We distribute fasteners and castings from several warehouses, and our pickers now carry heavy totes from one roller line to the next.
We want a level belt conveyor with a roller bed and an end drive to bridge that gap, as a standard unit for all sites.

1. Volume and price: 300 a year. Works cost at most $2,400 each, with no more than $5,000 of tooling up front.
2. Goods: cartons and totes 350 to 600 mm long, up to 400 mm wide and up to 90 kg. When the line backs up they stand end to end, 900 kg spread evenly, and the belt must start under that.
3. Speed: the neighbouring lines run at 0.30 m/s. Match that within 5 %, in one direction only.
4. Length: carry over at least 3.0 m, inside a bay of 4.1 m, at every belt setting.
5. Width: 800 mm at most, drive and controls included. Operators stand on the left, seen along the flow.
6. Height: the neighbours hand over at 800 mm above the floor and can be set by 15 mm either way.
7. Mass: 250 kg at most, which is our hoist's limit.
8. Supply: three phases and earth, 230 V, 60 Hz, from a 15 A breaker.
9. Stopping: an emergency stop on the operators' side within 1 m of each end. No restart by itself after a power cut.
10. Fingers: at both pulleys, and where the belt runs onto rollers on its return, gaps of 5 mm or less at every belt setting, or a part that gives way freely.
11. Belt: take up 1.5 % of stretch without cutting the belt. Change the belt without taking the frame apart.
12. Duty: 16 hours a day, five days a week, indoors and dry, 5 to 40 °C.

## Design

**What the totes ask of the belt**

1. **Loads.** 900 kg over 3.45 m between pulleys is 2.56 N/mm, or 1.28 N/mm on each side of the frame. A 90 kg tote on two rollers puts 441 N on each. I assume a rolling friction of 0.05, so the belt needs 900 × 9.81 × 0.05 = 441 N. That factor must be tested. The program's live load is 1,090 kg, a fifth more than the brief asks.

2. **Roller pitch: 152.4 mm, twenty rollers.** On the bed, a 350 mm tote then always lies over two rollers (2 × 152.4 = 305 mm). The axle holes are cut every 38.1 mm. One hole further, at 190.5 mm, two pitches make 381 mm and the short tote would at times rest on one roller. At the ends the pulleys stand up to 346 mm from the last roller, so there a short tote can rest on one roller and press the belt onto a guard pan.

3. **Belt: 355.6 mm wide, between frames 457.2 mm apart.** A 400 mm tote overhangs by 22 mm a side. It may do so because the belt's top stands 8 mm above the channels. The pulleys are 425 mm long, so the belt can drift 35 mm either way.

**A frame that a hoist can lift**

4. **Folded channels, 108 × 41 × 3.04 mm, S235.** Hot-rolled 100 mm channel weighs 10.6 kg/m against 4.3 kg/m. Over the bed's two sides, 3.05 m each, that adds 38 kg and takes most of what the mass limit leaves. The folded channel is the same end for end, so one piece serves both sides.

5. **Three supports, not two.** On two, the span is 3,454 mm and the goods alone bend the channels by about 12 mm. With a middle support the longest span is 1,880 mm. The moment is 1.28 × 1,880² / 8 = 565 N m, or 40 MPa on the 14,300 mm³ left beside the holes, and the sag is about 1 mm.

6. **Deeper end plates.** The pulleys, bearings and legs need 214 mm of depth, so separate plates bolt to the bed. The drive plates have a ledge reaching 305 mm under the bed, which carries the motor base. Pulleys drop in through notches in the plates' top edges.

**Getting 0.30 m/s inside 800 mm**

7. **Motor under the bed, chain to the pulley.** An in-line gearmotor on the pulley shaft loses on width. The frame's edge is at 270 mm, the motor alone is 268 mm long, and the controls reach 324 mm on the other side: 862 mm before any gearbox. A worm reducer mounted straight on the shaft loses on speed, since 40:1 gives 0.34 m/s and 50:1 gives 0.28 m/s. A 40:1 worm with sprockets of 15 and 18 teeth turns the pulley at 1,725 / 40 × 15 / 18 = 35.9 rpm at rated load, which is 0.29 m/s on a 152.4 mm pulley. With an empty belt the motor nears 1,800 rpm and the pulley 37.5 rpm, or 0.30 to 0.31 m/s. Sprockets of 14 and 16 teeth would then reach 0.32 m/s, which is too fast. With a chain of 72 links the shafts stand (72 − 33 / 2) × 15.875 / 2 = 441 mm apart.

8. **Power: 373 W.** With efficiencies of 0.75 and 0.95, 266 W reaches the pulley. That is 71 N m, or about 930 N of belt pull, twice the assumed need.

9. **Shaft.** The chain pulls 71 / 0.0457 = 1.55 kN, 45 mm outside the bearing's middle. That is 70 N m, or 15 MPa in the 36.5 mm seat, and about 37 MPa at 2.5 times the torque in starting. With torsion and a notch factor of 3, running makes about 60 MPa, against some 245 MPa that S355 bears in reversed bending.

10. **Grip: ribbed rubber lagging and a snub roller.** The snub raises the wrap from 180 to 203 degrees. At a friction of 0.25 the slack side then needs 650 N instead of 780 N. I set 700 N, which would slip without the snub. That is for the motor's full pull; the assumed 441 N needs only 310 N.

**A tail that moves and stays closed**

11. **Tension at the tail.** Moving the drive pulley would change the chain's length at every setting. Two 5/8-11 screws of C45 push the tail pulley, 700 N each, 63.5 mm either way from the middle. Outward, that takes up 127 mm of belt.

12. **The guards travel with the pulley.** A pan fixed to the frame would open its gap by the whole take-up. Two cradles therefore carry the tail pan and a loose roller at the infeed, which lifts out if a hand is drawn in and no tote stands over it. The pan hangs in rubber grommets and the bearings align themselves, so one side may lead the other by 13 mm.

13. **The other nips.** The drive pan ends in a bevelled nose 3 mm from the lagging. A trough shields the snub roller. Its steel lip stands 7 mm from the bare lagging beside the belt, because the belt must be free to drift under it. A soft rubber edge, cut to the pulley's crown, closes that to 4.2 mm. Steel so near would catch the lacing, which is 4.2 mm thick and stiff over 21 mm, so that its ends stand √(80.4² + 10.5²) − 76.2 = 4.9 mm off the lagging. At the return roller and under the tail, a bevelled bar runs across the full width. Beside the belt the one is √(19² + 19.6²) − 24.15 = 3.1 mm from the bare roller, the other √(35² + 71²) − 75.4 = 3.8 mm from the bare shell. A trough there would leave 30 mm open, and feet under the tail a slot of 10 mm. The return hangers hold the one bar and the tail pan the other, so that they skew with the roller and the pulley.

**Stopping from either end**

14. A starter with overload and undervoltage release hangs at the left, toward the discharge. A second stop button near the infeed breaks the release's circuit, so a cut cable also stops the belt.

**How it is made at 300 a year**

- Frame, plates, legs, pans and guards: laser-cut sheet, folded where needed. No dies, which suits the tooling limit. Holes and notches are cut with the outline.
- Pulleys: tube shells turned to a crown, laser-cut discs and turned shafts, welded.
- Rollers: sawn tube and hexagon bar around bought bearings.
- Jack blocks: sawn bar, drilled and tapped.
- Finish: powder coating on the frame; zinc on roller tubes, the tail pulley and the tail pan.
- Bought: motor, reducer, chain, sprockets, bearings, belt and lacing, lagging, rubber edge, strut channel, starter, stop station, cables and fasteners.

**Order of assembly**

1. Weld the couplings, studs, feet, rungs, pulleys, slides and guards, then coat them. Bond and rivet the lagging, and bond the rubber edge to the snub guard.
2. Build the rollers. Fit crossbraces and rollers between the channels and hang the return roller.
3. Build the drive end on the bench and bolt it to the bed.
4. Bolt on the tail gussets and take-up plates. Drop in the tail carriage, then fit slides, guides, bearings and screws.
5. Fit the supports and the motor base. Hang the gearmotor.
6. Fit the guard's back, sprockets and chain. Set the tension and close the guard.
7. Wire it, test earth and insulation, and fit the covers.
8. Thread, pin and tension the belt. Drop in the infeed roller.

**Check against the brief**

1. Cost: not costed, so neither the $2,400 nor the $5,000 is shown; both must be before release. Sheet without dies, one channel for both sides and a bought drive serve it.
2. Goods: frame stress met, 40 MPa against a yield of 235 MPa, and roller spacing met on the bed. Short totes of 90 kg crossing the pans at both ends are to be tested, as are pull and starting under 900 kg, since friction is assumed. How far such totes bend the pans, and so change the finger gaps, must be worked out first.
3. Speed: met, at least 0.287 m/s at rated load and 0.30 to 0.31 m/s with an empty belt, against 0.285 to 0.315 m/s.
4. Length: met. Pulley centres stand 3,385 mm apart at the shortest setting, and the whole is 3,723 mm long at the longest.
5. Width: met, 685 mm from the chain guard to the stop button.
6. Height: met, 808 mm.
7. Mass: estimated at 205 kg without oil; to be weighed.
8. Supply: met, 230 V and 2 A.
9. Stopping: met. The buttons are about 0.7 m from the discharge end and 0.5 m from the infeed end, and the release prevents a restart.
10. Fingers: met at the sizes drawn, except at the infeed roller under a tote. The fixed guards' closing edges stand 3.0 to 4.4 mm from belt, rollers and pulleys, and beside the belt the snub guard's rubber edge is 4.2 mm from the bare lagging. The infeed roller stands 5.0 to 5.6 mm from the belt, and up to 8.8 mm from the bare shell. It gives way, but not with a tote over it, so a guard on the cradles must close that nip from below. The lacing bends the rubber edge by 4.9 − 4.2 = 0.7 mm at each pass, so how long that edge lasts is to be tested.
11. Belt: met. 127 mm on 7.4 m is 1.7 %, and a hinge pin opens the belt.
12. Duty: to be tested. The motor is fan-cooled and the roller bearings are shielded. The reducer's rating for 16 hours a day at 40 °C has to be checked with its maker.

**Trade-offs and open points**

- The carrying rollers have no nip guards, and a 51 mm lane beside the belt leads to them. The brief asks for no guards there, but a loaded belt can't lift off a finger, so this stays open. It needs a risk assessment before release, and again on site, and filler plates between the rollers if that finds a danger.
- The end legs rise 17 mm in their slots, the middle one only 3 mm. The holes step by 46 mm and the slots cover 34 mm, so some heights need packing under the feet.
- The chain guard rises 13 mm above the belt, 273 mm from the middle. Wider goods would strike it.
- The take-up screws must be turned alternately, never more than five turns apart.
- The starter's line terminals stay live until the plug is pulled.
- The guards suit one direction only, so the phases must be checked at the first start. Another socket can reverse them later, so a phase-sequence relay in the release's circuit must block the start; room for it in the starter has to be found.

The model that follows doesn't have the phase relay or the infeed roller's guard yet. These two, the costing, the pans' bending, the reducer's rating, the tests under full load and of the snub guard's rubber edge, and the risk assessment of the carrying rollers hold up its release.

design.py (build123d, millimetres) builds the pieces and their assembly, and ends with product, the parts list, where each made piece names the folder of its shop programs. Its other words: bodies: what moves as one, the first standing still; joins: how the copies of a body hold; joints: a tree, each at 0 in the pose drawn; stops: copies that meet at the end of a range; couples: gears, screws, belts and cables; springs: their two ends; order: each copy with the way it comes from, and how far; show: about six seconds of the product at work; carries: the load of its use; yearly: how many are made in a year; spec: the ratings, loads, sizes and flows of such a product; drives: what moves each axis; tools: tool points with their payload; unit: two parts of one bought reducer or screw; harnesses: wires and cables with their ends, holds and runs, cut to length; fills: oil, gas, sand, potting or vacuum in a vessel, not drawn. Part 1 of 5:

FILE: design.py
"""Roller bed belt conveyor, 12 ft long and 18 in between frames, with an underslung end drive.

x runs across the bed, y from the drive joint toward the tail. Left (+x) and right are seen along the flow; the drive hangs on the right.
A height that ends in _V counts from the middle of the side channel; one that ends in _OUT counts outward from the frame's inner face.
"""

import math
from collections import defaultdict, namedtuple

from build123d import *


INCH = 25.4
LEFT, RIGHT = 1, -1
SIDES = (RIGHT, LEFT)

# Stock. Every bend has an inside radius of one thickness.
THIN = 1.52  # 16 gauge
GAUGE = 3.04  # 11 gauge
PLATE = 4.76
THICK = 6.35
BEND = 2 * GAUGE  # outside radius
RELIEF = 1.5  # a bend stops this far short of a corner
HOLE_M6, HOLE_M8, HOLE_M10, HOLE_M12 = 6.6, 9, 11, 13.5
SheetNut = namedtuple("SheetNut", "d hole shank body height")  # a nut whose shank lies in a hole of the sheet
CLINCH_M6, WELD_M8 = SheetNut(6, 8.7, 0.9, 11, 4), SheetNut(8, 10.5, 0.9, 14, 5.6)  # self-clinching; DIN 929

# Bed
BED_L = 120 * INCH
HALF = 9 * INCH  # half the width between frames
MID_Z = 746
CHANNEL_H = 108
TOP_V, BOTTOM_V = CHANNEL_H / 2, -CHANNEL_H / 2
FLANGE_W = 1.625 * INCH
BOLT_OUT = 0.875 * INCH  # the line of the holes in all flanges
EDGE_X, BOLT_X = HALF + FLANGE_W, HALF + BOLT_OUT
AXLE_V = 35
HEX_PITCH = 1.5 * INCH
HEX_PLAY = 0.4  # hex roller frame: holes of 11.5 for the 7/16 in axle
ROLLER_COUNT, ROLLER_PITCH, ROLLER_Y = 20, 6 * INCH, 2.25 * INCH
LEDGE_BOLTS = (3 * INCH, 9 * INCH)  # from each end of the bed
STARTER_BOLTS = (15 * INCH, 17.25 * INCH)
HANGER_BOLTS = (57 * INCH, 59.25 * INCH)
SPARE_HOLES = (11 * INCH, 42.75 * INCH, 45 * INCH, 51 * INCH)
BRACE_Y = (7.5 * INCH, 42 * INCH, BED_L - 42 * INCH, BED_L - 7.5 * INCH)
BRACE_V, BRACE_BOLTS = -25, 3 * INCH
BRACE_W, BRACE_RISE, BRACE_LIP, BRACE_EAR = 120, 22, 28, 37
COUPLING_EYE, COUPLING_BOLT_V, COUPLING_CORNER = 22, 24, 4
RETURN_Y, RETURN_V = sum(HANGER_BOLTS) / 2, -96
HANGER_L, HANGER_TIP, HANGER_H, HANGER_SLOT = 110, 38, 76, 8
RETURN_GUARD_Y, RETURN_GUARD_V, RETURN_GUARD_LIP = (-50, -19), -75.4, 25  # from the roller's axis; its top; its rear lip
TONGUE_Y, TONGUE_W, TONGUE_L, TONGUE_PLAY = 33, 20, 5, 0.8

# Rollers: tube, wall and length; hexagon and length; the bearing's cup, as sold for that tube, and its inner race; the spring's outside, wire and free length
Roller = namedtuple("Roller", "d wall length hexagon axle cup race spring wire free")
CARRIER = Roller(48.3, 1.7, 17.5 * INCH, 7 / 16 * INCH, 19.5 * INCH, 1.78 * INCH, 19, 16.4, 1.4, 50)
POP_OUT = CARRIER._replace(length=16.75 * INCH, axle=455)
SNUB = CARRIER._replace(d=2.5 * INCH, wall=3.1, hexagon=11 / 16 * INCH, cup=2.27 * INCH, race=27, spring=24.8, wire=1.8, free=62)
CUP_DEPTH, CUP_LIP, CUP_PRESS, CUP_LEAD = 13, 2.5, 0.08, 1
CUP_SEAT_L, CUP_SEAT_LEAD = 14, 0.3  # skimmed in the tube's bore
AXLE_CHAMFER = 1.6
RACE_IN, RACE_OUT = 15, 5.85  # from the tube's end; leaves 1 mm between the frames
SPRING_L, SPRING_COILS = 38, 7
LUG_L, LUG_W, LUG_H = 3, 4, 2.6  # staked up from two flats of the axle

# Belt and pulleys
BELT_W, BELT_T = 14 * INCH, 3
BELT_V = AXLE_V + CARRIER.d / 2  # underside of the top run
PULLEY_D, PULLEY_L, CROWN = 6 * INCH, 16.75 * INCH, 0.8
PULLEY_V = BELT_V - PULLEY_D / 2
DRIVE_Y, TAIL_Y = -213, 3235
SNUB_Y, SNUB_V = -97, -89
DRIVE_SHELL_D, DRIVE_SHELL_WALL, TAIL_SHELL_WALL = 5.5 * INCH, 4, 4.8
DISC_SET, DISC_PLAY, DISC_VENT = 6, 0.4, 12
SEAT_PLAY, SHAFT_CHAMFER, SHOULDER_R, SHOULDER_BREAK, BORE_CHAMFER = 0.02, 1, 0.5, 0.3, 0.6
LAGGING_RIBS, LAGGING_GROOVE_W, LAGGING_GROOVE, LAGGING_GLUE = 72, 2.4, 2, 0.06
LAGGING_SEAM = 0.4
LAGGING_RIVETS, LAGGING_RIVET_AT, LAGGING_RIVET_TURN, LAGGING_RIVET_SINK = 6, 196, 20, 2.2  # round each end
Rivet = namedtuple("Rivet", "d hole head height")
SMALL_RIVET, LARGE_RIVET = Rivet(3.2, 3.3, 6.4, 1), Rivet(4.8, 5, 10, 1.6)
KEY_PLAY = 0.005 * INCH  # over a key in its hub, ANSI B17.1
LACE_Y, LACE_W, LACE_GAP, LACE_T, LACE_BITE, LACE_PITCH = -58, 21, 4, 0.8, 0.2, 0.5 * INCH
LACE_TEETH, STAPLE_D, STAPLE_AT = round(BELT_W / LACE_PITCH), 1.5, 15

# Both ends
END_L = 12 * INCH
SOLE_V = -160  # underside of the end plates
SOLE_Z = MID_Z + SOLE_V
LOW_HOLE_V = -129
PAN_LIP = 22

# Drive end
DRIVE_NOTCH, DRIVE_NOTCH_SET = 1.75 * INCH, 6  # the notch is set toward the end
DRIVE_TOP_HOLE_Y = -3 * INCH
LEDGE_RELIEF = 10  # round, so that no crack starts in the drive plate's inside corner
STRUT_Y = (-1.5 * INCH, 10.5 * INCH)
DRIVE_SPARE_HOLES = (1.5 * INCH, 4.5 * INCH, 7.5 * INCH)
DRIVE_WEB_HOLE = (-190, -120)
DRIVE_PAN_Y, DRIVE_PAN_V = (-179, -8), TOP_V + 1.5  # from its nose; its top
DRIVE_PAN_EARS = ((-143, 34, 0), (-115, 68, BEND + RELIEF))  # two steps: where each begins, its depth, and how far it runs past its bend
NOSE_LAND, NOSE_BEVEL = 1, 25
PAN_RIB_Y, PAN_RIB_H = -150, 20
DRIVE_PAN_BOLTS = ((-20, 0), (-57, AXLE_V))  # the first also holds the drive coupling
DRIVE_COUPLING_H, DRIVE_COUPLING_HEEL, DRIVE_COUPLING_APEX, DRIVE_COUPLING_R = 95, 13, 38, 25
DRIVE_BAR_D, DRIVE_SEAT_D, DRIVE_KEY = 1.625 * INCH, 1.4375 * INCH, 0.375 * INCH
DRIVE_FLOAT = 1  # between the left bearing and its shoulder; takes up the frame's width
UCF_SIDE, UCF_BOLTS, UCF_HOLE, UCF_FLANGE, UCF_HUB_D, UCF_HUB_H = 117, 92, 14, 16, 90, 34  # UCF207-23
UCF_RING_D, UCF_RING_FROM, UCF_RING_TO, UCF_SCREW_AT = 46.1, 1.5, 44.4, 38.5
JACK_T, JACK_W, JACK_H, JACK_BOLTS, JACK_RISE = 0.875 * INCH, 0.75 * INCH, 64, 40, 12
JACK_Y, JACK_SCREW_L = -131, 50
SNUB_SLOT, KEEPER_REACH, KEEPER_W = 12, 55, 32
TROUGH_Y, TROUGH_V, TROUGH_WALL, TROUGH_EAR, TROUGH_EAR_Y = (-150, SNUB_Y + GAUGE / 2), -146, 22, 30, -68
TROUGH_SLOPE, TROUGH_LIP = 55, 65.5  # its front lip
SNUB_EDGE_W, SNUB_EDGE_T, SNUB_EDGE_LAP, SNUB_EDGE_GAP = 18, 3, 12, 4.2  # the rubber on that lip; the gap is to the lagging
TROUGH_BOLTS = ((-130, -130), (-82, -130))

# Tail end
TAKE_UP_IN, TAKE_UP_OUT = 2.5 * INCH, 2.5 * INCH
TAIL_NOTCH, TAIL_SLOT = 2.25 * INCH, 32
TAIL_WEB_HOLE, GUSSET_WEB_HOLE = (252, -117), (-43, -117)  # from the tail joint
TAIL_BAR_D, TAIL_SEAT_D, TAIL_SHAFT_L = 1.125 * INCH, INCH, 21.25 * INCH
FLANGETTE_D, FLANGETTE_PCD, FLANGETTE_T, FLANGETTE_CUP, FLANGETTE_DEPTH = 3.75 * INCH, 3 * INCH, 4, 56, 9  # pressed flanges 52MST
FLANGETTE_OPENING = 60  # the hole that they ask for
INSERT_RING_D, INSERT_BACK, COLLAR_D, COLLAR_FROM, COLLAR_TO = 33.8, 7.5, 1.5 * INCH, 10, 23.5  # insert 205-16, from its middle
SLIDE_T, SLIDE_OUT = 9.53, GAUGE + 0.8
SLIDE_BACK, SLIDE_FRONT, SLIDE_STEP = 95, 48, 45  # from the pulley's axis
SLIDE_DOWN, SLIDE_UP, SLIDE_SHOULDER = 55, 60, 41
BLOCK_T, BLOCK_W, BLOCK_H, BLOCK_RISE = 0.5 * INCH, INCH, 78, 22
SCREW_D, SCREW_PITCH, SCREW_L, SCREW_THREAD_L = 0.625 * INCH, INCH / 11, 188, 158  # 5/8-11 UNC; lengths from its shoulder
SCREW_SQUARE, SCREW_SQUARE_L, SCREW_CHAMFER, SCREW_HOLE = 12, 15, 1.5, 17.5
TIP_HOLE, TIP_D, TIP_L, TIP_PLAY, TIP_CHAMFER = 10, 9.8, 18, 0.3, 0.5  # the screw's tip turns in the push block
E_CLIP_GROOVE, E_CLIP_GROOVE_W, E_CLIP_D, E_CLIP_T = 8, 1.05, 16, 1  # DIN 6799
WELD_NUT_FLATS, WELD_NUT_H, LOCK_NUT_FLATS, LOCK_NUT_H = 24, 13, 23.8, 9.5
LOCK_NUT_Y = BED_L + GAUGE + WELD_NUT_H
LOCK_NUT_TURNS = (TAIL_Y - SLIDE_BACK - LOCK_NUT_Y - LOCK_NUT_H) / SCREW_PITCH  # run back to the push block, it frees the whole travel
GUIDE_Y, GUIDE_BOLTS = (3056, 3342), (3070, 3328)
SPACER_T, SPACER_H, GUIDE_BAR_H = 12.7, 32, 38
GUIDE_V = PULLEY_V - SLIDE_DOWN - SPACER_H / 2
LIP_L, LIP_H, LIP_Y = 70, 16, (3163, 3307)

# The carriage that travels with the tail pulley; its places count from that pulley's axis
# Each side has its own guides and screw. The bearings align themselves and the pan hangs in rubber, so one side may lead the other by 13 mm: 1.5 degrees, or over five turns of a screw.
POP_AT = (95, AXLE_V - PULLEY_V)
POP_Y = TAIL_Y + POP_AT[0]
POP_PLAY = 0.8  # the axle's, in its cradles and between its bearings
PACKER_AT, PACKER_W, PACKER_H, PACKER_PLAY = -66, 24, 64, 0.5
PACKER_BOLTS = ((PACKER_AT, -20), (PACKER_AT, 20))
CRADLE_T, CRADLE_FRONT, CRADLE_TIP, CRADLE_DOWN, CRADLE_UP, CRADLE_EYE = 7.94, -180, 16, 24, 12, 36
CRADLE_X = HALF + SLIDE_OUT - PLATE - CRADLE_T  # its inner face
TAIL_PAN_Y, TAIL_PAN_LIP, TAIL_PAN_SLOPE = (-188, -56), 18, 30  # its rear lip dips toward the shell
TAIL_PAN_EAR, TAIL_PAN_EAR_GAP = 38, 4  # the ears are cut back round the shell
TAIL_PAN_BOLTS = ((-165, 49), (-105, 49))
GROMMET_BORE, GROMMET_HOLE, GROMMET_D, GROMMET_FLANGE, SLEEVE_BORE, SLEEVE_FLANGE = 11, 14, 18, 3.5, 8.4, 1
GROMMET_L, TAIL_PAN_X = GAUGE + 2 * GROMMET_FLANGE, CRADLE_X - GROMMET_FLANGE  # the outer face of the pan's ears
CRADLE_BOLTS = (*PACKER_BOLTS, *TAIL_PAN_BOLTS)
TAIL_GUARD_Y, TAIL_GUARD_NOSE, TAIL_GUARD_EDGE, TAIL_GUARD_PLAY = -86, -35, 72, 0.5  # its wall, the end of its foot, and how far down they reach
CRADLE_TOE, CRADLE_SOLE = 12, 85  # the cheek's skirt, which covers the nip from the side

# Supports
SUPPORT_Y = (-8 * INCH, 66 * INCH, BED_L + 8 * INCH)
SUPPORT_BOLTS = 6 * INCH
PIVOT_L, PIVOT_H, PIVOT_SHOULDER, PIVOT_TIP, PIVOT_FLANGE, PIVOT_SWING = 8 * INCH, 117, 30, 50, 1.5 * INCH, 40
LOCK_DROP = 35.5  # from the pivot plate's top to the upright's first hole
LEG_PITCH, LEG_HOLES, LEG_END = 46, 12, 20
LEG_W, LEG_FLANGE, LEG_TOP, LEG_PLAY = 2.5 * INCH, 35, 468, 1.6
LEG_SLOTS = ((166, 292), (334, 456))  # above the floor
FOOT_L, FOOT_W, FOOT_CORNER, FOOT_HOLES = 6.75 * INCH, 1.5 * INCH, 14, 5.25 * INCH
RUNG_LEG, RUNG_WALL = 1.75 * INCH, 0.125 * INCH
RUNG_PLATE_W, RUNG_PLATE_H = 1.5 * INCH, 126
RUNG_L = 2 * (EDGE_X - 2 * GAUGE - PLATE)

# Motor base
STRUT, STRUT_WALL, STRUT_CORNER, STRUT_SLOT, STRUT_LIP = 1.625 * INCH, 2.7, 4.3, 0.875 * INCH, 7.1  # 12 gauge strut channel
STRUT_NUT_L, STRUT_NUT_W, STRUT_NUT_T, STRUT_NUT_CORNER, STRUT_NUT_GROOVE = 35, 19, 9.5, 7, 1.5
RAIL_H, RAIL_W, RAIL_SLOT = 1.875 * INCH, 1.625 * INCH, 28
REDUCER_SET = 10  # a new chain holds the reducer this far short of the middle of its slots
RAIL_L, RAIL_Y = STRUT_Y[1] - STRUT_Y[0] + STRUT, sum(STRUT_Y) / 2
RAIL_SEAT_L, RAIL_BOLTS = 9 * INCH, 5 * INCH
RAIL_TOP_Z = SOLE_Z - STRUT
MOUNT_L, MOUNT_LIP_W, MOUNT_LIP_H = 8 * INCH, 96, 34
MOUNT_Z = RAIL_TOP_Z - RAIL_H - PLATE  # underside of the reducer plate
APRON_NECK, APRON_W, APRON_H, APRON_CORNER, APRON_EYE = 64, 104, 56, 12, 35  # about the reducer's shaft
PUSH_W, PUSH_H, PUSH_REACH, PUSH_BOLTS = 90, 45, 26, 50
PUSH_DROP, PUSH_SCREW_L = 30, 90

# Chain drive: ANSI 50
CHAIN_PITCH, CHAIN_LINKS, CHAIN_ROLLER, CHAIN_PIN, CHAIN_PIN_L = 0.625 * INCH, 72, 10.16, 5.08, 20.6
CHAIN_INNER, CHAIN_PLATE, CHAIN_H, CHAIN_WAIST = 9.4, 2, 15, 11.8
SMALL_TEETH, LARGE_TEETH, TOOTH_W = 15, 18, 8.7
SMALL_HUB, LARGE_HUB, SPROCKET_L = 2.125 * INCH, 2.5 * INCH, 1.125 * INCH
CHAIN_X = -296
SHAFT_END_X = CHAIN_X + TOOTH_W / 2 - SPROCKET_L
SMALL_R, LARGE_R = (CHAIN_PITCH / 2 / math.sin(math.pi / n) for n in (SMALL_TEETH, LARGE_TEETH))
CHAIN_C = (CHAIN_LINKS - (SMALL_TEETH + LARGE_TEETH) / 2) * CHAIN_PITCH / 2
CHAIN_C -= (LARGE_R - SMALL_R) ** 2 / (2 * CHAIN_C)

# Worm reducer, 2-5/8 in centres, worm under; sizes from its output axis
REDUCER_X, REDUCER_W, REDUCER_L, REDUCER_UP, REDUCER_DOWN = -174, 107, 6 * INCH, 79, 127
WORM_DROP, WORM_RATIO, WORM_D, JOURNAL_D = 2.625 * INCH, 40, 40, 35
OUTPUT_D, OUTPUT_KEY = 1.125 * INCH, 0.25 * INCH
REDUCER_BOLTS = (80, 108)
BELL_AT, BELL_T = 140, 14
PULLEY_Z, REDUCER_Z = MID_Z + PULLEY_V, MOUNT_Z - REDUCER_UP
REDUCER_Y = DRIVE_Y + math.sqrt(CHAIN_C**2 - (PULLEY_Z - REDUCER_Z) ** 2)

# Motor, 1/2 hp, totally enclosed; sizes from its NEMA 56C face
C_SPIGOT, C_SPIGOT_H, C_PCD, C_BOLT = 4.5 * INCH, 3.2, 5.875 * INCH, 0.375 * INCH
C_SHAFT, C_SHAFT_L, C_KEY = 0.625 * INCH, 52, 0.1875 * INCH
MOTOR_KEY_L, MOTOR_BOLT_L = 1.5 * INCH, 1.25 * INCH
MOTOR_WATTS, MOTOR_RPM = 373, 1725
BELL_D, MOTOR_BELL_L, MOTOR_D, MOTOR_L = 190, 40, 172, 228
COWL_D, COWL_FROM, COWL_TO = 183, 213, 268
BOX_AT, BOX_DROP, BOX_L, BOX_H, BOX_REACH, BOX_WALL, BOX_LID = 176, 5, 67, 80, 128, 2.5, 3
BOX_SEAT, BOX_SEAT_T = 3, 2  # the flange round the terminal box's foot
RATING_Y, RATING_Z, RATING_PEAK = (50, 112), (-58, 43), 51
COWL_SCREW_AT, COWL_SCREWS, SHELL_SCREW = 222, (22.5, 112.5, 292.5), (203, 138)  # along the motor, and degrees round it
COWL_CLIP_TURN, COWL_TAP = 202.5, 12  # the cowl's fourth screw also holds a cable clip
MOTOR_Y, MOTOR_Z = REDUCER_Y + BELL_AT, REDUCER_Z - WORM_DROP

# Chain guard
GUARD_SMALL_R, GUARD_LARGE_R, GUARD_DEPTH = 71, 92, 3.5 * INCH
GUARD_X = -EDGE_X - GAUGE  # its back
GUARD_PLAY, GUARD_TAB_W, GUARD_TAB_H, GUARD_TAB_AT, GUARD_SCREW_H = 1, 25, 32, 50, 18
GUARD_TAB_CLEAR = 150  # the upper tab stands this far from the reducer's shaft, clear of the chain as that is tightened
GUARD_HOLE, GUARD_HOOK_H = 6, 68
GUARD_OIL_AT, GUARD_OIL_H = 270, GUARD_X - CHAIN_X  # over the chain's upper run
GUARD_EYE, GUARD_SLOT, GUARD_SPACER_D = 56, 32, 24
GUARD_ANGLE_Y, GUARD_ANGLE_H = (-145, -20), 46
GUARD_BOLTS, GUARD_RAIL_BOLT_Y = ((-105, 618), (-62, 618)), 10

Enclosure = namedtuple("Enclosure", "w h split depth lug")  # the two fixing lugs lie opposite each other
STARTER, STATION = Enclosure(150, 200, 52, 80, (84, 0)), Enclosure(68, 68, 27, 53, (22, 43))
STARTER_BRACKET_W, STARTER_BRACKET_H, STARTER_BRACKET_REACH, STARTER_BRACKET_CORNER = 188, 242, 32, 8  # it ends at the inlet's mouth, so that a hand closes round the plant's connector
STARTER_X, STARTER_Y, STARTER_Z = BOLT_X - STARTER_BRACKET_REACH + PLATE, sum(STARTER_BOLTS) / 2, 579
STATION_AT = (-END_L / 2, (BOTTOM_V + SOLE_V) / 2)  # in the middle of the left gusset
CABLE_D, STOP_CABLE_D = 9, 6.5  # the motor's, 4 x 1.5 mm2; the stop station's, 2 x 1 mm2
CLIP_REACH, CLIP_HOLE = 18, 5.3  # from the cable's axis to the screw's, which leaves room for a socket
CLIP_W, CLIP_T, CLIP_LOOP = 12, 1.6, 2.3  # the band's width; its two legs together; band and lining
CLIP_X, CLIP_UP, CLIP_TILT = (30, 140), 26, 45  # the rivets in the rear strut's rear wall, over its lips; the clips lean so that the cable arches through them
STOP_CLIP_COUNT, STOP_CLIP_PITCH, STOP_CLIP_V = 9, 11.5 * INCH, 14  # on the left channel's web, between the roller axles and the crossbrace bolts
STUD_D, STUD_L, STUD_HEAD_D, STUD_HEAD_T = 5, 10, 12, 1.5  # welded on by its head, so that the web needs no hole and one piece still serves both sides
PASS_AT, PASS_HOLE = SPARE_HOLES[0], 19  # the stop cable passes a spare hole at each end of the left channel; the ledge under it clears the grommet
PASS_FLANGE_D, PASS_LIP_D, PASS_FLANGE_T = 16, 13, 3  # that grommet
EARTH_AT, EARTH_D, EARTH_LUG_T, EARTH_LUG_REACH = (-78, -115), 4.2, 0.8, 21  # the frame's earth stud, from the starter's middle

UP = (Align.CENTER, Align.CENTER, Align.MIN)
DOWN = (Align.CENTER, Align.CENTER, Align.MAX)
ABOUT_X, ABOUT_Y = (0, 90, 0), (90, 0, 0)


# ---------------------------------------------------------------- features that many pieces share


def flange(start, end, height, t=GAUGE, past=(0, 0), angle=90):
    """A bend and its leg. The web lies on z = 0 to the left of the edge from start to end; stood upright, the leg rises to height, and it runs past the bend's two ends."""
    start, end = Vector(start), Vector(end)
    along, length = (end - start).normalized(), (end - start).length
    section = Plane(origin=end, x_dir=along.cross(Vector(0, 0, 1)), z_dir=-along)
    knee = Pos(0, 2 * t) * Rot(0, 0, angle - 90)
    with BuildPart() as bent:
        with BuildSketch(section):
            with Locations((0, 2 * t)):
                Circle(2 * t)
                Circle(t, mode=Mode.SUBTRACT)
            Rectangle(2 * t, 2 * t, align=Align.MIN, mode=Mode.INTERSECT)
            with Locations(knee):
                Rectangle(3 * t, 3 * t, align=Align.MIN, mode=Mode.SUBTRACT)
        extrude(amount=length)
        with BuildSketch(section.offset(-past[1])):
            with Locations(knee * Pos(t, 0)):
                Rectangle(t, height - 2 * t, align=Align.MIN)
        extrude(amount=length + sum(past))
    return bent.part


def panel(x0, x1, y0, y1, corner=0):
    """A rectangle between these edges, its corners cut off where two bends meet."""
    with BuildSketch() as face:
        with Locations((x0, y0)):
            Rectangle(x1 - x0, y1 - y0, align=Align.MIN)
        if corner:
            chamfer(face.vertices(), corner)
    return face.sketch


def pins(d, length, points, rotation=(0, 0, 0)):
    """Cylinders about these points: the holes through flanges."""
    with BuildPart() as rods:
        with Locations(*points):
            Cylinder(d / 2, length, rotation=rotation)
    return rods.part


def flange_holes(along, v):
    """Bolt holes in a frame flange whose outer face lies at height v."""
    return pins(HOLE_M10, 2 * BEND, [(y, v, BOLT_OUT) for y in along], ABOUT_Y)


def end_holes(y, heights):
    """Bolt holes in an end flange whose outer face lies at y."""
    return pins(HOLE_M10, 2 * BEND, [(y, v, BOLT_OUT) for v in heights], ABOUT_X)


def opposite(part):
    """The right-hand piece to a left-hand one."""
    with BuildPart() as other:
        add(part)
        mirror(about=Plane.YZ, mode=Mode.REPLACE)
    return other.part


def square(a, b=None):
    """The four corners of a rectangle about the origin."""
    return [(i * a / 2, j * (b or a) / 2) for i in (-1, 1) for j in (-1, 1)]


def circle_points(d, angles):
    return [(d / 2 * math.cos(math.radians(a)), d / 2 * math.sin(math.radians(a))) for a in angles]


def either_side(middle, apart):
    return (middle - apart / 2, middle + apart / 2)


def lugs(box):
    return [(s * box.lug[0], s * box.lug[1]) for s in SIDES]


# ---------------------------------------------------------------- bed


def make_side_channel():
    """The same end for end, so that one piece serves both sides."""
    half = BED_L / 2
    from_end = (*LEDGE_BOLTS, *STARTER_BOLTS, *HANGER_BOLTS, *SPARE_HOLES)
    with BuildPart() as channel:
        with BuildSketch():
            Rectangle(BED_L, CHANNEL_H - 2 * BEND)
            with Locations((0, AXLE_V)), GridLocations(HEX_PITCH, 0, round(BED_L / HEX_PITCH), 1):
                RegularPolygon((CARRIER.hexagon + HEX_PLAY) / 2, 6, major_radius=False, mode=Mode.SUBTRACT)
            with Locations(*[(y - half, BRACE_V) for y in BRACE_Y]), GridLocations(BRACE_BOLTS, 0, 2, 1):
                Circle(HOLE_M10 / 2, mode=Mode.SUBTRACT)
        extrude(amount=GAUGE)
        add(flange((half, TOP_V - BEND), (-half, TOP_V - BEND), FLANGE_W))
        add(flange((-half, BOTTOM_V + BEND), (half, BOTTOM_V + BEND), FLANGE_W))
        add(flange_holes([s * (half - y) for y in from_end for s in SIDES], BOTTOM_V), mode=Mode.SUBTRACT)
    return channel.part


def make_butt_coupling():
    """Welded into a channel's end; x counts outward from the frame's inner face."""
    with BuildPart() as coupling:
        with BuildSketch() as face:
            add(panel(GAUGE, FLANGE_W, BOTTOM_V + GAUGE, TOP_V - GAUGE))
            chamfer(face.vertices().group_by(Axis.X)[0], COUPLING_CORNER)
            with Locations((BOLT_OUT, 0)):
                Circle(COUPLING_EYE / 2, mode=Mode.SUBTRACT)
                with GridLocations(0, 2 * COUPLING_BOLT_V, 1, 2):
                    Circle(HOLE_M10 / 2, mode=Mode.SUBTRACT)
        extrude(amount=PLATE)
    return coupling.part


def make_crossbrace():
    """A shallow tray, open downward, bolted through its two ears."""
    x, y = HALF - BEND, BRACE_W / 2 - BEND
    with BuildPart() as brace:
        extrude(panel(-x, x, -y, y, RELIEF), amount=GAUGE)
        for s in SIDES:
            add(flange((s * x, s * (RELIEF - y)), (s * x, s * (y - RELIEF)), BRACE_EAR))
            add(flange((s * (x - RELIEF), s * y), (s * (RELIEF - x), s * y), BRACE_LIP))
        add(pins(HOLE_M10, 2 * BEND, [(*p, BRACE_RISE) for p in square(2 * HALF, BRACE_BOLTS)], ABOUT_X), mode=Mode.SUBTRACT)
    return brace.part


def make_return_hanger():
    """Hangs under the channel; its slots let the return roller be skewed for tracking."""
    half = HANGER_L / 2
    with BuildPart() as hanger:
        with BuildSketch():
            Polygon((-half, -BEND), (-half, -3 * BEND), (-HANGER_TIP / 2, -HANGER_H), (HANGER_TIP / 2, -HANGER_H), (half, -3 * BEND), (half, -BEND), align=None)
            with Locations((0, RETURN_V - BOTTOM_V)):
                RegularPolygon((CARRIER.hexagon + HEX_PLAY) / 2, 6, major_radius=False, mode=Mode.SUBTRACT)
            with Locations(*[(s * TONGUE_Y, RETURN_GUARD_V - GAUGE / 2 - BOTTOM_V) for s in SIDES]):  # one of the two is used on each side
                Rectangle(TONGUE_W + 2 * TONGUE_PLAY, GAUGE + TONGUE_PLAY, mode=Mode.SUBTRACT)
        extrude(amount=GAUGE)
        add(flange((half, -BEND), (-half, -BEND), FLANGE_W))
        with BuildSketch(Plane.XZ):
            with Locations(*[(y - RETURN_Y, BOLT_OUT) for y in HANGER_BOLTS]):
                SlotCenterToCenter(HANGER_SLOT, HOLE_M10)
        extrude(amount=BEND, mode=Mode.SUBTRACT)
    return hanger.part


def make_return_guard():
    """A bar under the belt, whose bevelled nose fills the return roller's nip across its full width; it lies face down here. A tongue at each end lies in a hanger's slot, and the right end is welded there."""
    back, nose = RETURN_GUARD_Y[0] + BEND, RETURN_GUARD_Y[1]
    with BuildPart() as bar:
        extrude(panel(-HALF, HALF, back, nose), amount=GAUGE)
        with BuildSketch(Plane.YZ):
            Polygon((nose, NOSE_LAND), (nose, GAUGE), (nose - GAUGE + NOSE_LAND, GAUGE), align=None)
        extrude(amount=HALF, both=True, mode=Mode.SUBTRACT)
        add(flange((-HALF, back), (HALF, back), RETURN_GUARD_LIP))
        with Locations((0, -TONGUE_Y, 0)):
            Box(2 * (HALF + TONGUE_L), TONGUE_W, GAUGE, align=UP)
    return bar.part


# ---------------------------------------------------------------- rollers


def cup_seat(roller):
    return roller.cup - CUP_PRESS


def over_corners(flats):
    return 2 * flats / math.sqrt(3)


def make_roller_tube(roller=CARRIER):
    """Each end is skimmed for its bearing, with a lead-in at the mouth and a taper back to the tube's own bore."""
    end, seat, bore = roller.length / 2, cup_seat(roller) / 2, roller.d / 2 - roller.wall
    with BuildPart() as tube:
        with BuildSketch(Plane.XZ):
            Polygon((bore, 0), (roller.d / 2, 0), (roller.d / 2, end), (seat + CUP_SEAT_LEAD, end), (seat, end - CUP_SEAT_LEAD), (seat, end - CUP_SEAT_L), (bore, end - CUP_SEAT_L - 2 * (seat - bore)), align=None)
            mirror(about=Plane.XZ)
        revolve(axis=Axis.Z)
    return tube.part


def axle_blank(roller):
    """Its ends are chamfered, so that they find the holes in the frame."""
    with BuildPart() as bar:
        Cylinder(over_corners(roller.hexagon) / 2 + 0.1, roller.axle)
        chamfer(bar.edges().filter_by(GeomType.CIRCLE), AXLE_CHAMFER + 0.1)
        with BuildSketch():
            RegularPolygon(roller.hexagon / 2, 6, major_radius=False)
        extrude(amount=roller.axle / 2, both=True, mode=Mode.INTERSECT)
    return bar.part


def make_roller_axle(roller=CARRIER, spring=SPRING_L):
    """One pair of lugs bears on a bearing's race, the other on the spring, so that an end can be pushed in."""
    # The lugs are staked before the axle goes into its roller, not after fitting
    seat = roller.length / 2 - RACE_IN
    with BuildPart() as axle:
        add(axle_blank(roller))
        for z, inward in ((-seat, 1), (seat - spring, -1)):
            with Locations(*[(0, s * (roller.hexagon + LUG_H) / 2, z + inward * LUG_L / 2) for s in SIDES]):
                Box(LUG_W, LUG_H, LUG_L)
            with Locations(*[(0, s * (roller.hexagon - LUG_H / 2) / 2, z + inward * 2 * LUG_L) for s in SIDES]):
                Box(LUG_W, LUG_H / 2, 2 * LUG_L, mode=Mode.SUBTRACT)  # where the lug's metal came from
    return axle.part


def make_roller_spring(roller=CARRIER):
    with BuildPart() as spring:
        Cylinder(roller.spring / 2, SPRING_L, align=UP)
        Cylinder(roller.spring / 2 - roller.wire, SPRING_L, align=UP, mode=Mode.SUBTRACT)
    return spring.part


def make_pop_out_tube():
    return make_roller_tube(POP_OUT)


def make_pop_out_axle():
    """It has no spring: its lugs only keep it in the bearings."""
    return make_roller_axle(POP_OUT, spring=POP_PLAY)


def make_snub_tube():
    return make_roller_tube(SNUB)


def make_snub_axle():
    return make_roller_axle(SNUB)


def make_snub_spring():
    return make_roller_spring(SNUB)


# ---------------------------------------------------------------- drive end


def drive_plate():
    """L-shaped: its ledge reaches under the bed and carries the motor base. The pulley drops in through the notch."""
    end, top, ledge, sole = BEND - END_L, TOP_V - BEND, BOTTOM_V - BEND, SOLE_V + BEND
    notch = either_side(DRIVE_Y - DRIVE_NOTCH_SET, DRIVE_NOTCH)
    with BuildPart() as plate:
        with BuildSketch():
            Polygon((end + RELIEF, sole), (END_L, sole), (END_L, ledge), (0, ledge), (0, top), (end + RELIEF, top), (end, top - RELIEF), (end, sole + RELIEF), align=None)
            with Locations((LEDGE_RELIEF / 2, ledge)):
                Circle(LEDGE_RELIEF / 2, mode=Mode.SUBTRACT)
            add(panel(*notch, PULLEY_V, TOP_V), mode=Mode.SUBTRACT)
            with Locations((DRIVE_Y, PULLEY_V)):
                Circle(DRIVE_NOTCH / 2 + DRIVE_NOTCH_SET, mode=Mode.SUBTRACT)
                with Locations(*square(UCF_BOLTS)):  # UCF 207 frame
                    Circle(UCF_HOLE / 2, mode=Mode.SUBTRACT)
            with Locations(*DRIVE_PAN_BOLTS, DRIVE_WEB_HOLE, (SNUB_Y + KEEPER_REACH, SNUB_V)):
                Circle(HOLE_M10 / 2, mode=Mode.SUBTRACT)
            with Locations(*TROUGH_BOLTS):
                Circle(HOLE_M6 / 2, mode=Mode.SUBTRACT)
            with Locations((JACK_Y, PULLEY_V)), GridLocations(0, JACK_BOLTS, 1, 2):
                Circle(HOLE_M8 / 2, mode=Mode.SUBTRACT)
            with Locations((SNUB_Y, SNUB_V)):
                SlotCenterToCenter(SNUB_SLOT + SNUB.hexagon / 2, SNUB.hexagon + 2 * HEX_PLAY, mode=Mode.SUBTRACT)
        extrude(amount=GAUGE)
        add(flange((end + RELIEF, sole), (END_L, sole), FLANGE_W))
        add(flange((END_L, ledge), (LEDGE_RELIEF, ledge), FLANGE_W))
        add(flange((0, top), (notch[1], top), FLANGE_W))
        add(flange((notch[0], top), (end + RELIEF, top), FLANGE_W, past=(0, BEND + RELIEF)))
        add(flange((end, top - RELIEF), (end, sole + RELIEF), FLANGE_W, past=(GAUGE + 1, GAUGE + 1)))
        add(flange_holes([*either_side(SUPPORT_Y[0], SUPPORT_BOLTS), *STRUT_Y, *DRIVE_SPARE_HOLES], SOLE_V), mode=Mode.SUBTRACT)
        add(flange_holes(LEDGE_BOLTS, BOTTOM_V), mode=Mode.SUBTRACT)
        add(flange_holes([DRIVE_TOP_HOLE_Y], TOP_V), mode=Mode.SUBTRACT)
        add(end_holes(-END_L, (COUPLING_BOLT_V, -COUPLING_BOLT_V, LOW_HOLE_V)), mode=Mode.SUBTRACT)
        add(pins(COUPLING_EYE, 2 * BEND, [(-END_L, 0, BOLT_OUT)], ABOUT_X), mode=Mode.SUBTRACT)
    return plate.part


def cable_pass(y):
    """The hole in a ledge under the side channel's grommet."""
    return pins(PASS_HOLE, 2 * BEND, [(y, BOTTOM_V, BOLT_OUT)], ABOUT_Y)


def make_drive_plate_left():
    with BuildPart() as plate:
        add(drive_plate())
        add(cable_pass(PASS_AT), mode=Mode.SUBTRACT)  # for the stop cable
    return plate.part


def make_drive_plate_right():
    return opposite(drive_plate())


def make_drive_coupling():
    """An angle that joins a drive plate to the bed's butt coupling; turned over, it serves the other side."""
    half = DRIVE_COUPLING_H / 2
    with BuildPart() as angle:
        with BuildSketch() as leg:
            Polygon((-BEND, -half), (-BEND, half), (-DRIVE_COUPLING_HEEL, half), (-DRIVE_COUPLING_APEX, 0), (-DRIVE_COUPLING_HEEL, -half), align=None)
            fillet(leg.vertices().sort_by(Axis.X)[0], DRIVE_COUPLING_R)
            with Locations(DRIVE_PAN_BOLTS[0]):
                Circle(HOLE_M10 / 2, mode=Mode.SUBTRACT)
        extrude(amount=GAUGE)
        add(flange((-BEND, -half), (-BEND, half), FLANGE_W - GAUGE))
        add(pins(HOLE_M10, 2 * BEND, [(0, s * COUPLING_BOLT_V, BOLT_OUT - GAUGE) for s in SIDES], ABOUT_X), mode=Mode.SUBTRACT)
    return angle.part


def make_drive_pan():
    """The finger guard of the drive pulley; it lies face down here. Its bevelled nose fills the nip, 3 mm off the lagging and under 4 mm off the belt; its rear lip leads the belt on, and its ears are deeper behind the jacks' bolts."""
    x, nose, back = HALF - BEND, DRIVE_PAN_Y[0], DRIVE_PAN_Y[1] - BEND
    with BuildPart() as filler:
        extrude(panel(-x, x, nose, back, RELIEF), amount=GAUGE)
        with BuildSketch(Plane.YZ):
            Polygon((nose, NOSE_LAND), (nose + (GAUGE - NOSE_LAND) / math.tan(math.radians(NOSE_BEVEL)), GAUGE), (nose, GAUGE), align=None)
        extrude(amount=x, both=True, mode=Mode.SUBTRACT)
        add(flange((x - RELIEF, back), (RELIEF - x, back), PAN_LIP))
        for front, height, past in DRIVE_PAN_EARS:
            add(flange((x, front), (x, back - RELIEF), height, past=(0, past)))
            add(flange((-x, back - RELIEF), (-x, front), height, past=(past, 0)))
        add(pins(HOLE_M10, 2 * BEND, [(s * HALF, y, DRIVE_PAN_V - v) for y, v in DRIVE_PAN_BOLTS for s in SIDES], ABOUT_X), mode=Mode.SUBTRACT)
    return filler.part


def make_pan_rib():
    """Stitch welded on edge under the drive pan's nose: it keeps the nose off the lagging, and shuts the gap from below."""
    with BuildPart() as rib:
        Box(2 * (HALF - BEND - RELIEF), PAN_RIB_H, GAUGE, align=(Align.CENTER, Align.MIN, Align.MIN))
    return rib.part


def make_jack_block():
    """Bolted behind a drive bearing; its screw squares the pulley and takes the belt's pull."""
    with BuildPart() as block:
        Box(JACK_W, JACK_H, JACK_T, align=UP)
        with GridLocations(0, JACK_BOLTS, 1, 2):
            Cylinder(8 / 2, JACK_T, align=UP, mode=Mode.SUBTRACT)  # tapped M8
        with Locations((0, 0, JACK_RISE)):
            Cylinder(10 / 2, JACK_W, rotation=ABOUT_X, mode=Mode.SUBTRACT)  # tapped M10
    return block.part


def make_snub_keeper():
    """Holds the snub roller's axle; slid along its slot, it tracks the belt."""
    with BuildPart() as keeper:
        with BuildSketch():
            with Locations((KEEPER_REACH / 2, 0)):
                RectangleRounded(KEEPER_REACH + KEEPER_W + SNUB_SLOT, KEEPER_W, PLATE)
            RegularPolygon((SNUB.hexagon + HEX_PLAY) / 2, 6, major_radius=False, mode=Mode.SUBTRACT)
            with Locations((KEEPER_REACH, 0)):
                SlotCenterToCenter(SNUB_SLOT, HOLE_M10, mode=Mode.SUBTRACT)
        extrude(amount=GAUGE)
    return keeper.part


def make_snub_guard():
    """A trough that closes the snub roller's nip. Its front lip runs straight across, so that the belt may drift, and comes within 4 mm of it; its rear wall comes as near to the roller's underside."""
    x, front, back = HALF - BEND, TROUGH_Y[0] + BEND, TROUGH_Y[1] - BEND
    past = TROUGH_EAR_Y - back + RELIEF
    with BuildPart() as trough:
        extrude(panel(-x, x, front, back, RELIEF), amount=GAUGE)
        add(flange((RELIEF - x, front), (x - RELIEF, front), TROUGH_LIP, angle=TROUGH_SLOPE))
        add(flange((x - RELIEF, back), (RELIEF - x, back), TROUGH_WALL))
        add(flange((x, front + RELIEF), (x, back - RELIEF), TROUGH_EAR, past=(0, past)))
        add(flange((-x, back - RELIEF), (-x, front + RELIEF), TROUGH_EAR, past=(past, 0)))
        add(pins(CLINCH_M6.hole, 2 * BEND, [(s * HALF, y, v - TROUGH_V) for y, v in TROUGH_BOLTS for s in SIDES], ABOUT_X), mode=Mode.SUBTRACT)
    return trough.part


def make_snub_edge():
    """Soft rubber, bonded to the outside of the snub guard's front lip, which backs it. It follows the pulley's crown, and gives way to the lacing."""
    room = Pos(0, DRIVE_Y, PULLEY_V - TROUGH_V) * Rot(ABOUT_X) * crowned(PULLEY_D + 2 * SNUB_EDGE_GAP)
    with BuildPart() as edge:
        with BuildSketch(Plane.YZ):
            with Locations(Pos(TROUGH_Y[0] + BEND, BEND) * Rot(0, 0, 180 - TROUGH_SLOPE) * Pos(TROUGH_LIP - BEND - SNUB_EDGE_LAP, BEND)):
                Rectangle(SNUB_EDGE_W, SNUB_EDGE_T, align=Align.MIN)
        extrude(amount=PULLEY_L / 2, both=True)
        add(room, mode=Mode.SUBTRACT)
    return edge.part


def crowned(d):
    """A pulley's face: straight in its middle third, falling toward both ends."""
    r, z = d / 2, PULLEY_L / 2
    with BuildPart() as drum:
        with BuildSketch(Plane.XZ):
            Polygon((0, -z), (r - CROWN, -z), (r, -z / 3), (r, z / 3), (r - CROWN, z), (0, z), align=None)
        revolve(axis=Axis.Z)
    return drum.part


def pulley_shell(d, wall):
    with BuildPart() as shell:
        add(crowned(d))
        Cylinder(d / 2 - wall, PULLEY_L, mode=Mode.SUBTRACT)
    return shell.part


def pulley_disc(shell_bore, bar):
    with BuildPart() as disc:
        with BuildSketch():
            Circle((shell_bore - DISC_PLAY) / 2)
            Circle((bar + DISC_PLAY) / 2, mode=Mode.SUBTRACT)
            with Locations(((shell_bore - DISC_PLAY) / 2, 0)):
                Circle(DISC_VENT / 2, mode=Mode.SUBTRACT)  # left unwelded: it vents the shell, and drains it of the coating baths
        extrude(amount=THICK)
    return disc.part


RIVET_SEAT = PULLEY_D / 2 - LAGGING_RIVET_SINK
RIVET_SEATS = [Rot(0, 0, LAGGING_RIVET_TURN + k * 360 / LAGGING_RIVETS) * Pos(RIVET_SEAT, 0, s * LAGGING_RIVET_AT) * Rot(ABOUT_X) for s in SIDES for k in range(LAGGING_RIVETS)]
LAGGING_GRIP = RIVET_SEAT - DRIVE_SHELL_D / 2 + DRIVE_SHELL_WALL


def make_drive_shell():
    with BuildPart() as shell:
        add(pulley_shell(DRIVE_SHELL_D, DRIVE_SHELL_WALL))
        with Locations(*RIVET_SEATS):
            Cylinder(SMALL_RIVET.hole / 2, 2 * LAGGING_GRIP, align=DOWN, mode=Mode.SUBTRACT)
    return shell.part


def make_drive_disc():
    return pulley_disc(DRIVE_SHELL_D - 2 * DRIVE_SHELL_WALL, DRIVE_BAR_D)


def key_middle(d, key):
    """ANSI B17.1: a square key stands half its height deep, measured at the sides of its seat; this is its middle, from the shaft's axis."""
    return math.sqrt(d**2 - key**2) / 2


def keyseat(d, key, length):
    """An end-milled seat for a square key, toward +x, open at the shaft's end on z = 0."""
    with BuildPart() as seat:
        with BuildSketch(Plane.YZ.offset(key_middle(d, key) - key / 2)):
            SlotCenterToCenter(2 * length, key, rotation=90)
        extrude(amount=key)
    return seat.part


def pulley_shaft(bar, bore, shoulders, ends):
    """A bar with a bearing seat turned on each end, up to a shoulder for the bearing's inner ring."""
    seat = (bore - SEAT_PLAY) / 2
    with BuildPart() as shaft:
        with BuildSketch(Plane.XZ) as section:
            add(panel(0, seat, *ends))
            add(panel(0, bar / 2, *shoulders))
            chamfer(section.vertices().group_by(Axis.X)[-1], SHOULDER_BREAK)
            corners = section.vertices().group_by(Axis.X)[1].sort_by(Axis.Y)
            chamfer([corners[0], corners[-1]], SHAFT_CHAMFER)
            fillet([v for v in section.vertices() if abs(v.X - seat) + min(abs(v.Y - z) for z in shoulders) < 0.01], SHOULDER_R)
        revolve(axis=Axis.Z)
    return shaft.part


DRIVE_SHOULDERS = (DRIVE_FLOAT - HALF - GAUGE - UCF_RING_FROM, HALF + GAUGE + UCF_RING_FROM)
DRIVE_SHAFT_ENDS = (-HALF - GAUGE - UCF_RING_TO - 2, -SHAFT_END_X)

def make_drive_shaft():
    """The sprocket's end is toward +z."""
    with BuildPart() as shaft:
        add(pulley_shaft(DRIVE_BAR_D, DRIVE_SEAT_D, DRIVE_SHOULDERS, DRIVE_SHAFT_ENDS))
        with Locations((0, 0, DRIVE_SHAFT_ENDS[1])):
            add(keyseat(DRIVE_SEAT_D, DRIVE_KEY, SPROCKET_L), mode=Mode.SUBTRACT)
    return shaft.part


# ---------------------------------------------------------------- tail end; x counts from the tail joint


def make_take_up_plate_left():
    """A tray with four flanges. The pulley drops in through the notch; the packer runs in the window, whose ends limit the take-up."""
    near, far, top, sole = BEND, END_L - BEND, TOP_V - BEND, SOLE_V + BEND
    axis, past = TAIL_Y - BED_L, (GAUGE + 1, GAUGE + 1)
    notch, packer = either_side(axis, TAIL_NOTCH), either_side(axis + PACKER_AT, PACKER_W)
    with BuildPart() as plate:
        with BuildSketch():
            add(panel(near, far, sole, top, RELIEF))
            add(panel(*notch, PULLEY_V, TOP_V), mode=Mode.SUBTRACT)
            add(panel(packer[0] - TAKE_UP_IN, packer[1] + TAKE_UP_OUT, *either_side(PULLEY_V, PACKER_H + 2 * PACKER_PLAY)), mode=Mode.SUBTRACT)
            with Locations((axis + TAKE_UP_OUT / 2, PULLEY_V)):
                SlotCenterToCenter(TAKE_UP_OUT, TAIL_SLOT, mode=Mode.SUBTRACT)
            with Locations(*[(y - BED_L, GUIDE_V) for y in GUIDE_BOLTS], TAIL_WEB_HOLE):
                Circle(HOLE_M10 / 2, mode=Mode.SUBTRACT)
        extrude(amount=GAUGE)
        add(flange((near + RELIEF, sole), (far - RELIEF, sole), FLANGE_W, past=(BEND + RELIEF, BEND + RELIEF)))
        add(flange((far - RELIEF, top), (notch[1], top), FLANGE_W, past=(BEND + RELIEF, 0)))
        add(flange((notch[0], top), (near + RELIEF, top), FLANGE_W, past=(0, BEND + RELIEF)))
        add(flange((far, sole + RELIEF), (far, top - RELIEF), FLANGE_W, past=past))
        add(flange((near, top - RELIEF), (near, sole + RELIEF), FLANGE_W, past=past))
        add(flange_holes(either_side(SUPPORT_Y[2] - BED_L, SUPPORT_BOLTS), SOLE_V), mode=Mode.SUBTRACT)
        for x in (0, END_L):
            add(end_holes(x, (COUPLING_BOLT_V, -COUPLING_BOLT_V, LOW_HOLE_V)), mode=Mode.SUBTRACT)
        for x, eye in ((0, SCREW_HOLE), (END_L, COUPLING_EYE)):
            add(pins(eye, 2 * BEND, [(x, 0, BOLT_OUT)], ABOUT_X), mode=Mode.SUBTRACT)
    return plate.part


def make_take_up_plate_right():
    return opposite(make_take_up_plate_left())


def tail_gusset():
    """A short channel under the bed that braces the take-up plate."""
    top, sole = BOTTOM_V - BEND, SOLE_V + BEND
    with BuildPart() as gusset:
        with BuildSketch() as web:
            add(panel(-END_L, -BEND, sole, top))
            chamfer(web.vertices().group_by(Axis.X)[-1], RELIEF)
            with Locations(GUSSET_WEB_HOLE):
                Circle(HOLE_M10 / 2, mode=Mode.SUBTRACT)
        extrude(amount=GAUGE)
        add(flange((-END_L, sole), (-BEND - RELIEF, sole), FLANGE_W, past=(0, BEND + RELIEF)))
        add(flange((-BEND - RELIEF, top), (-END_L, top), FLANGE_W, past=(BEND + RELIEF, 0)))
        add(flange((-BEND, sole + RELIEF), (-BEND, top - RELIEF), FLANGE_W, past=(GAUGE + 1, GAUGE + 1)))
        add(flange_holes([-y for y in LEDGE_BOLTS], BOTTOM_V), mode=Mode.SUBTRACT)
        add(end_holes(0, [LOW_HOLE_V]), mode=Mode.SUBTRACT)
    return gusset.part


ON_GUSSET = Pos(*STATION_AT, GAUGE) * Rot(0, 0, -90)  # the stop station, its gland toward the starter


def make_tail_gusset_left():
    with BuildPart() as gusset:
        add(tail_gusset())
        with Locations(ON_GUSSET), Locations(*lugs(STATION)):  # for the stop station
            Hole(HOLE_M6 / 2)
        add(cable_pass(-PASS_AT), mode=Mode.SUBTRACT)  # for its cable
    return gusset.part


def make_tail_gusset_right():
    return opposite(tail_gusset())


def make_tail_pan():
    """It travels and skews with the pulley, so that its rear lip, which dips toward the shell, stays within 5 mm of it. It lies face down here; y counts from the pulley's axis."""
    x, front, back = TAIL_PAN_X - BEND, TAIL_PAN_Y[0] + BEND, TAIL_PAN_Y[1] - BEND
    with BuildPart() as filler:
        extrude(panel(-x, x, front, back, RELIEF), amount=GAUGE)
        add(flange((RELIEF - x, front), (x - RELIEF, front), PAN_LIP))
        add(flange((x, front + RELIEF), (x, back - RELIEF), TAIL_PAN_EAR))
        add(flange((-x, back - RELIEF), (-x, front + RELIEF), TAIL_PAN_EAR))
        add(pins(PULLEY_D + 2 * TAIL_PAN_EAR_GAP, 2 * BEND, [(s * TAIL_PAN_X, 0, TOP_V - PULLEY_V) for s in SIDES], ABOUT_X), mode=Mode.SUBTRACT)
        add(flange((x - RELIEF, back), (RELIEF - x, back), TAIL_PAN_LIP, past=(GAUGE + RELIEF, GAUGE + RELIEF), angle=TAIL_PAN_SLOPE))
        add(pins(GROMMET_HOLE, 2 * BEND, [(s * TAIL_PAN_X, y, TOP_V - PULLEY_V - v) for y, v in TAIL_PAN_BOLTS for s in SIDES], ABOUT_X), mode=Mode.SUBTRACT)
    return filler.part


def make_tail_guard():
    """A wall welded under the tail pan, with a foot whose bevelled nose fills the nip across the full width, within 5 mm of the shell and of the return run; y counts down from the pulley's axis."""
    x, top = TAIL_PAN_X - GAUGE - TAIL_GUARD_PLAY, PULLEY_V - TOP_V
    root, inside, nose = TAIL_GUARD_EDGE - BEND, TAIL_GUARD_EDGE - GAUGE, TAIL_GUARD_NOSE - TAIL_GUARD_Y
    with BuildPart() as guard:
        with BuildSketch() as wall:
            add(panel(-x, x, top + GAUGE, root))
            chamfer(wall.vertices().group_by(Axis.Y)[0], GAUGE)
            add(panel(-TAIL_PAN_X, TAIL_PAN_X, top + TAIL_PAN_EAR + TAIL_GUARD_PLAY, root))
        extrude(amount=GAUGE)
        add(flange((TAIL_PAN_X, root), (-TAIL_PAN_X, root), nose))
        with BuildSketch(Plane.YZ):
            Polygon((inside, nose - (GAUGE - NOSE_LAND) / math.tan(math.radians(NOSE_BEVEL))), (TAIL_GUARD_EDGE - NOSE_LAND, nose), (inside, nose), align=None)
        extrude(amount=TAIL_PAN_X, both=True, mode=Mode.SUBTRACT)
    return guard.part


def make_tail_shell():
    return pulley_shell(PULLEY_D, TAIL_SHELL_WALL)


def make_tail_disc():
    return pulley_disc(PULLEY_D - 2 * TAIL_SHELL_WALL, TAIL_BAR_D)


INSERT_OUT = SLIDE_OUT + SLIDE_T + FLANGETTE_T / 2  # the middle of the tail bearing
FLANGETTE_BOLTS = circle_points(FLANGETTE_PCD, (90, 210, 330))
TAIL_SHOULDER = HALF + INSERT_OUT - INSERT_BACK


def make_tail_shaft():
    return pulley_shaft(TAIL_BAR_D, TAIL_SEAT_D, (-TAIL_SHOULDER, TAIL_SHOULDER), either_side(0, TAIL_SHAFT_L))


def make_slide_plate():
    """Carries a tail bearing between the guides; turned over, it serves the other side."""
    with BuildPart() as slide:
        with BuildSketch() as face:
            add(panel(-SLIDE_BACK, SLIDE_FRONT, -SLIDE_DOWN, SLIDE_SHOULDER))
            add(panel(-SLIDE_STEP, SLIDE_FRONT, 0, SLIDE_UP))
            fillet(face.vertices(), GAUGE)
            Circle(FLANGETTE_OPENING / 2, mode=Mode.SUBTRACT)
            with Locations(*FLANGETTE_BOLTS):
                Circle(8 / 2, mode=Mode.SUBTRACT)  # tapped M8
            with Locations(*PACKER_BOLTS):
                Circle(HOLE_M8 / 2, mode=Mode.SUBTRACT)
        extrude(amount=SLIDE_T)
    return slide.part


def make_packer():
    """Clamped between a slide plate and its cradle; it runs in the take-up plate's window, and keeps them from tipping."""
    with BuildPart() as packer:
        with BuildSketch():
            with Locations((PACKER_AT, 0)):
                RectangleRounded(PACKER_W, PACKER_H, 2)
            with Locations(*PACKER_BOLTS):
                Circle(HOLE_M8 / 2, mode=Mode.SUBTRACT)
        extrude(amount=PLATE)
    return packer.part


def make_push_block():
    """Welded to the slide plate above and below the take-up screw, whose tip turns in it."""
    with BuildPart() as block:
        with BuildSketch():
            with Locations((SLIDE_OUT + SLIDE_T + BLOCK_W / 2 - BOLT_OUT, BLOCK_RISE - BLOCK_H / 2)):
                Rectangle(BLOCK_W, BLOCK_H)
            Circle(TIP_HOLE / 2, mode=Mode.SUBTRACT)
        extrude(amount=BLOCK_T)
    return block.part
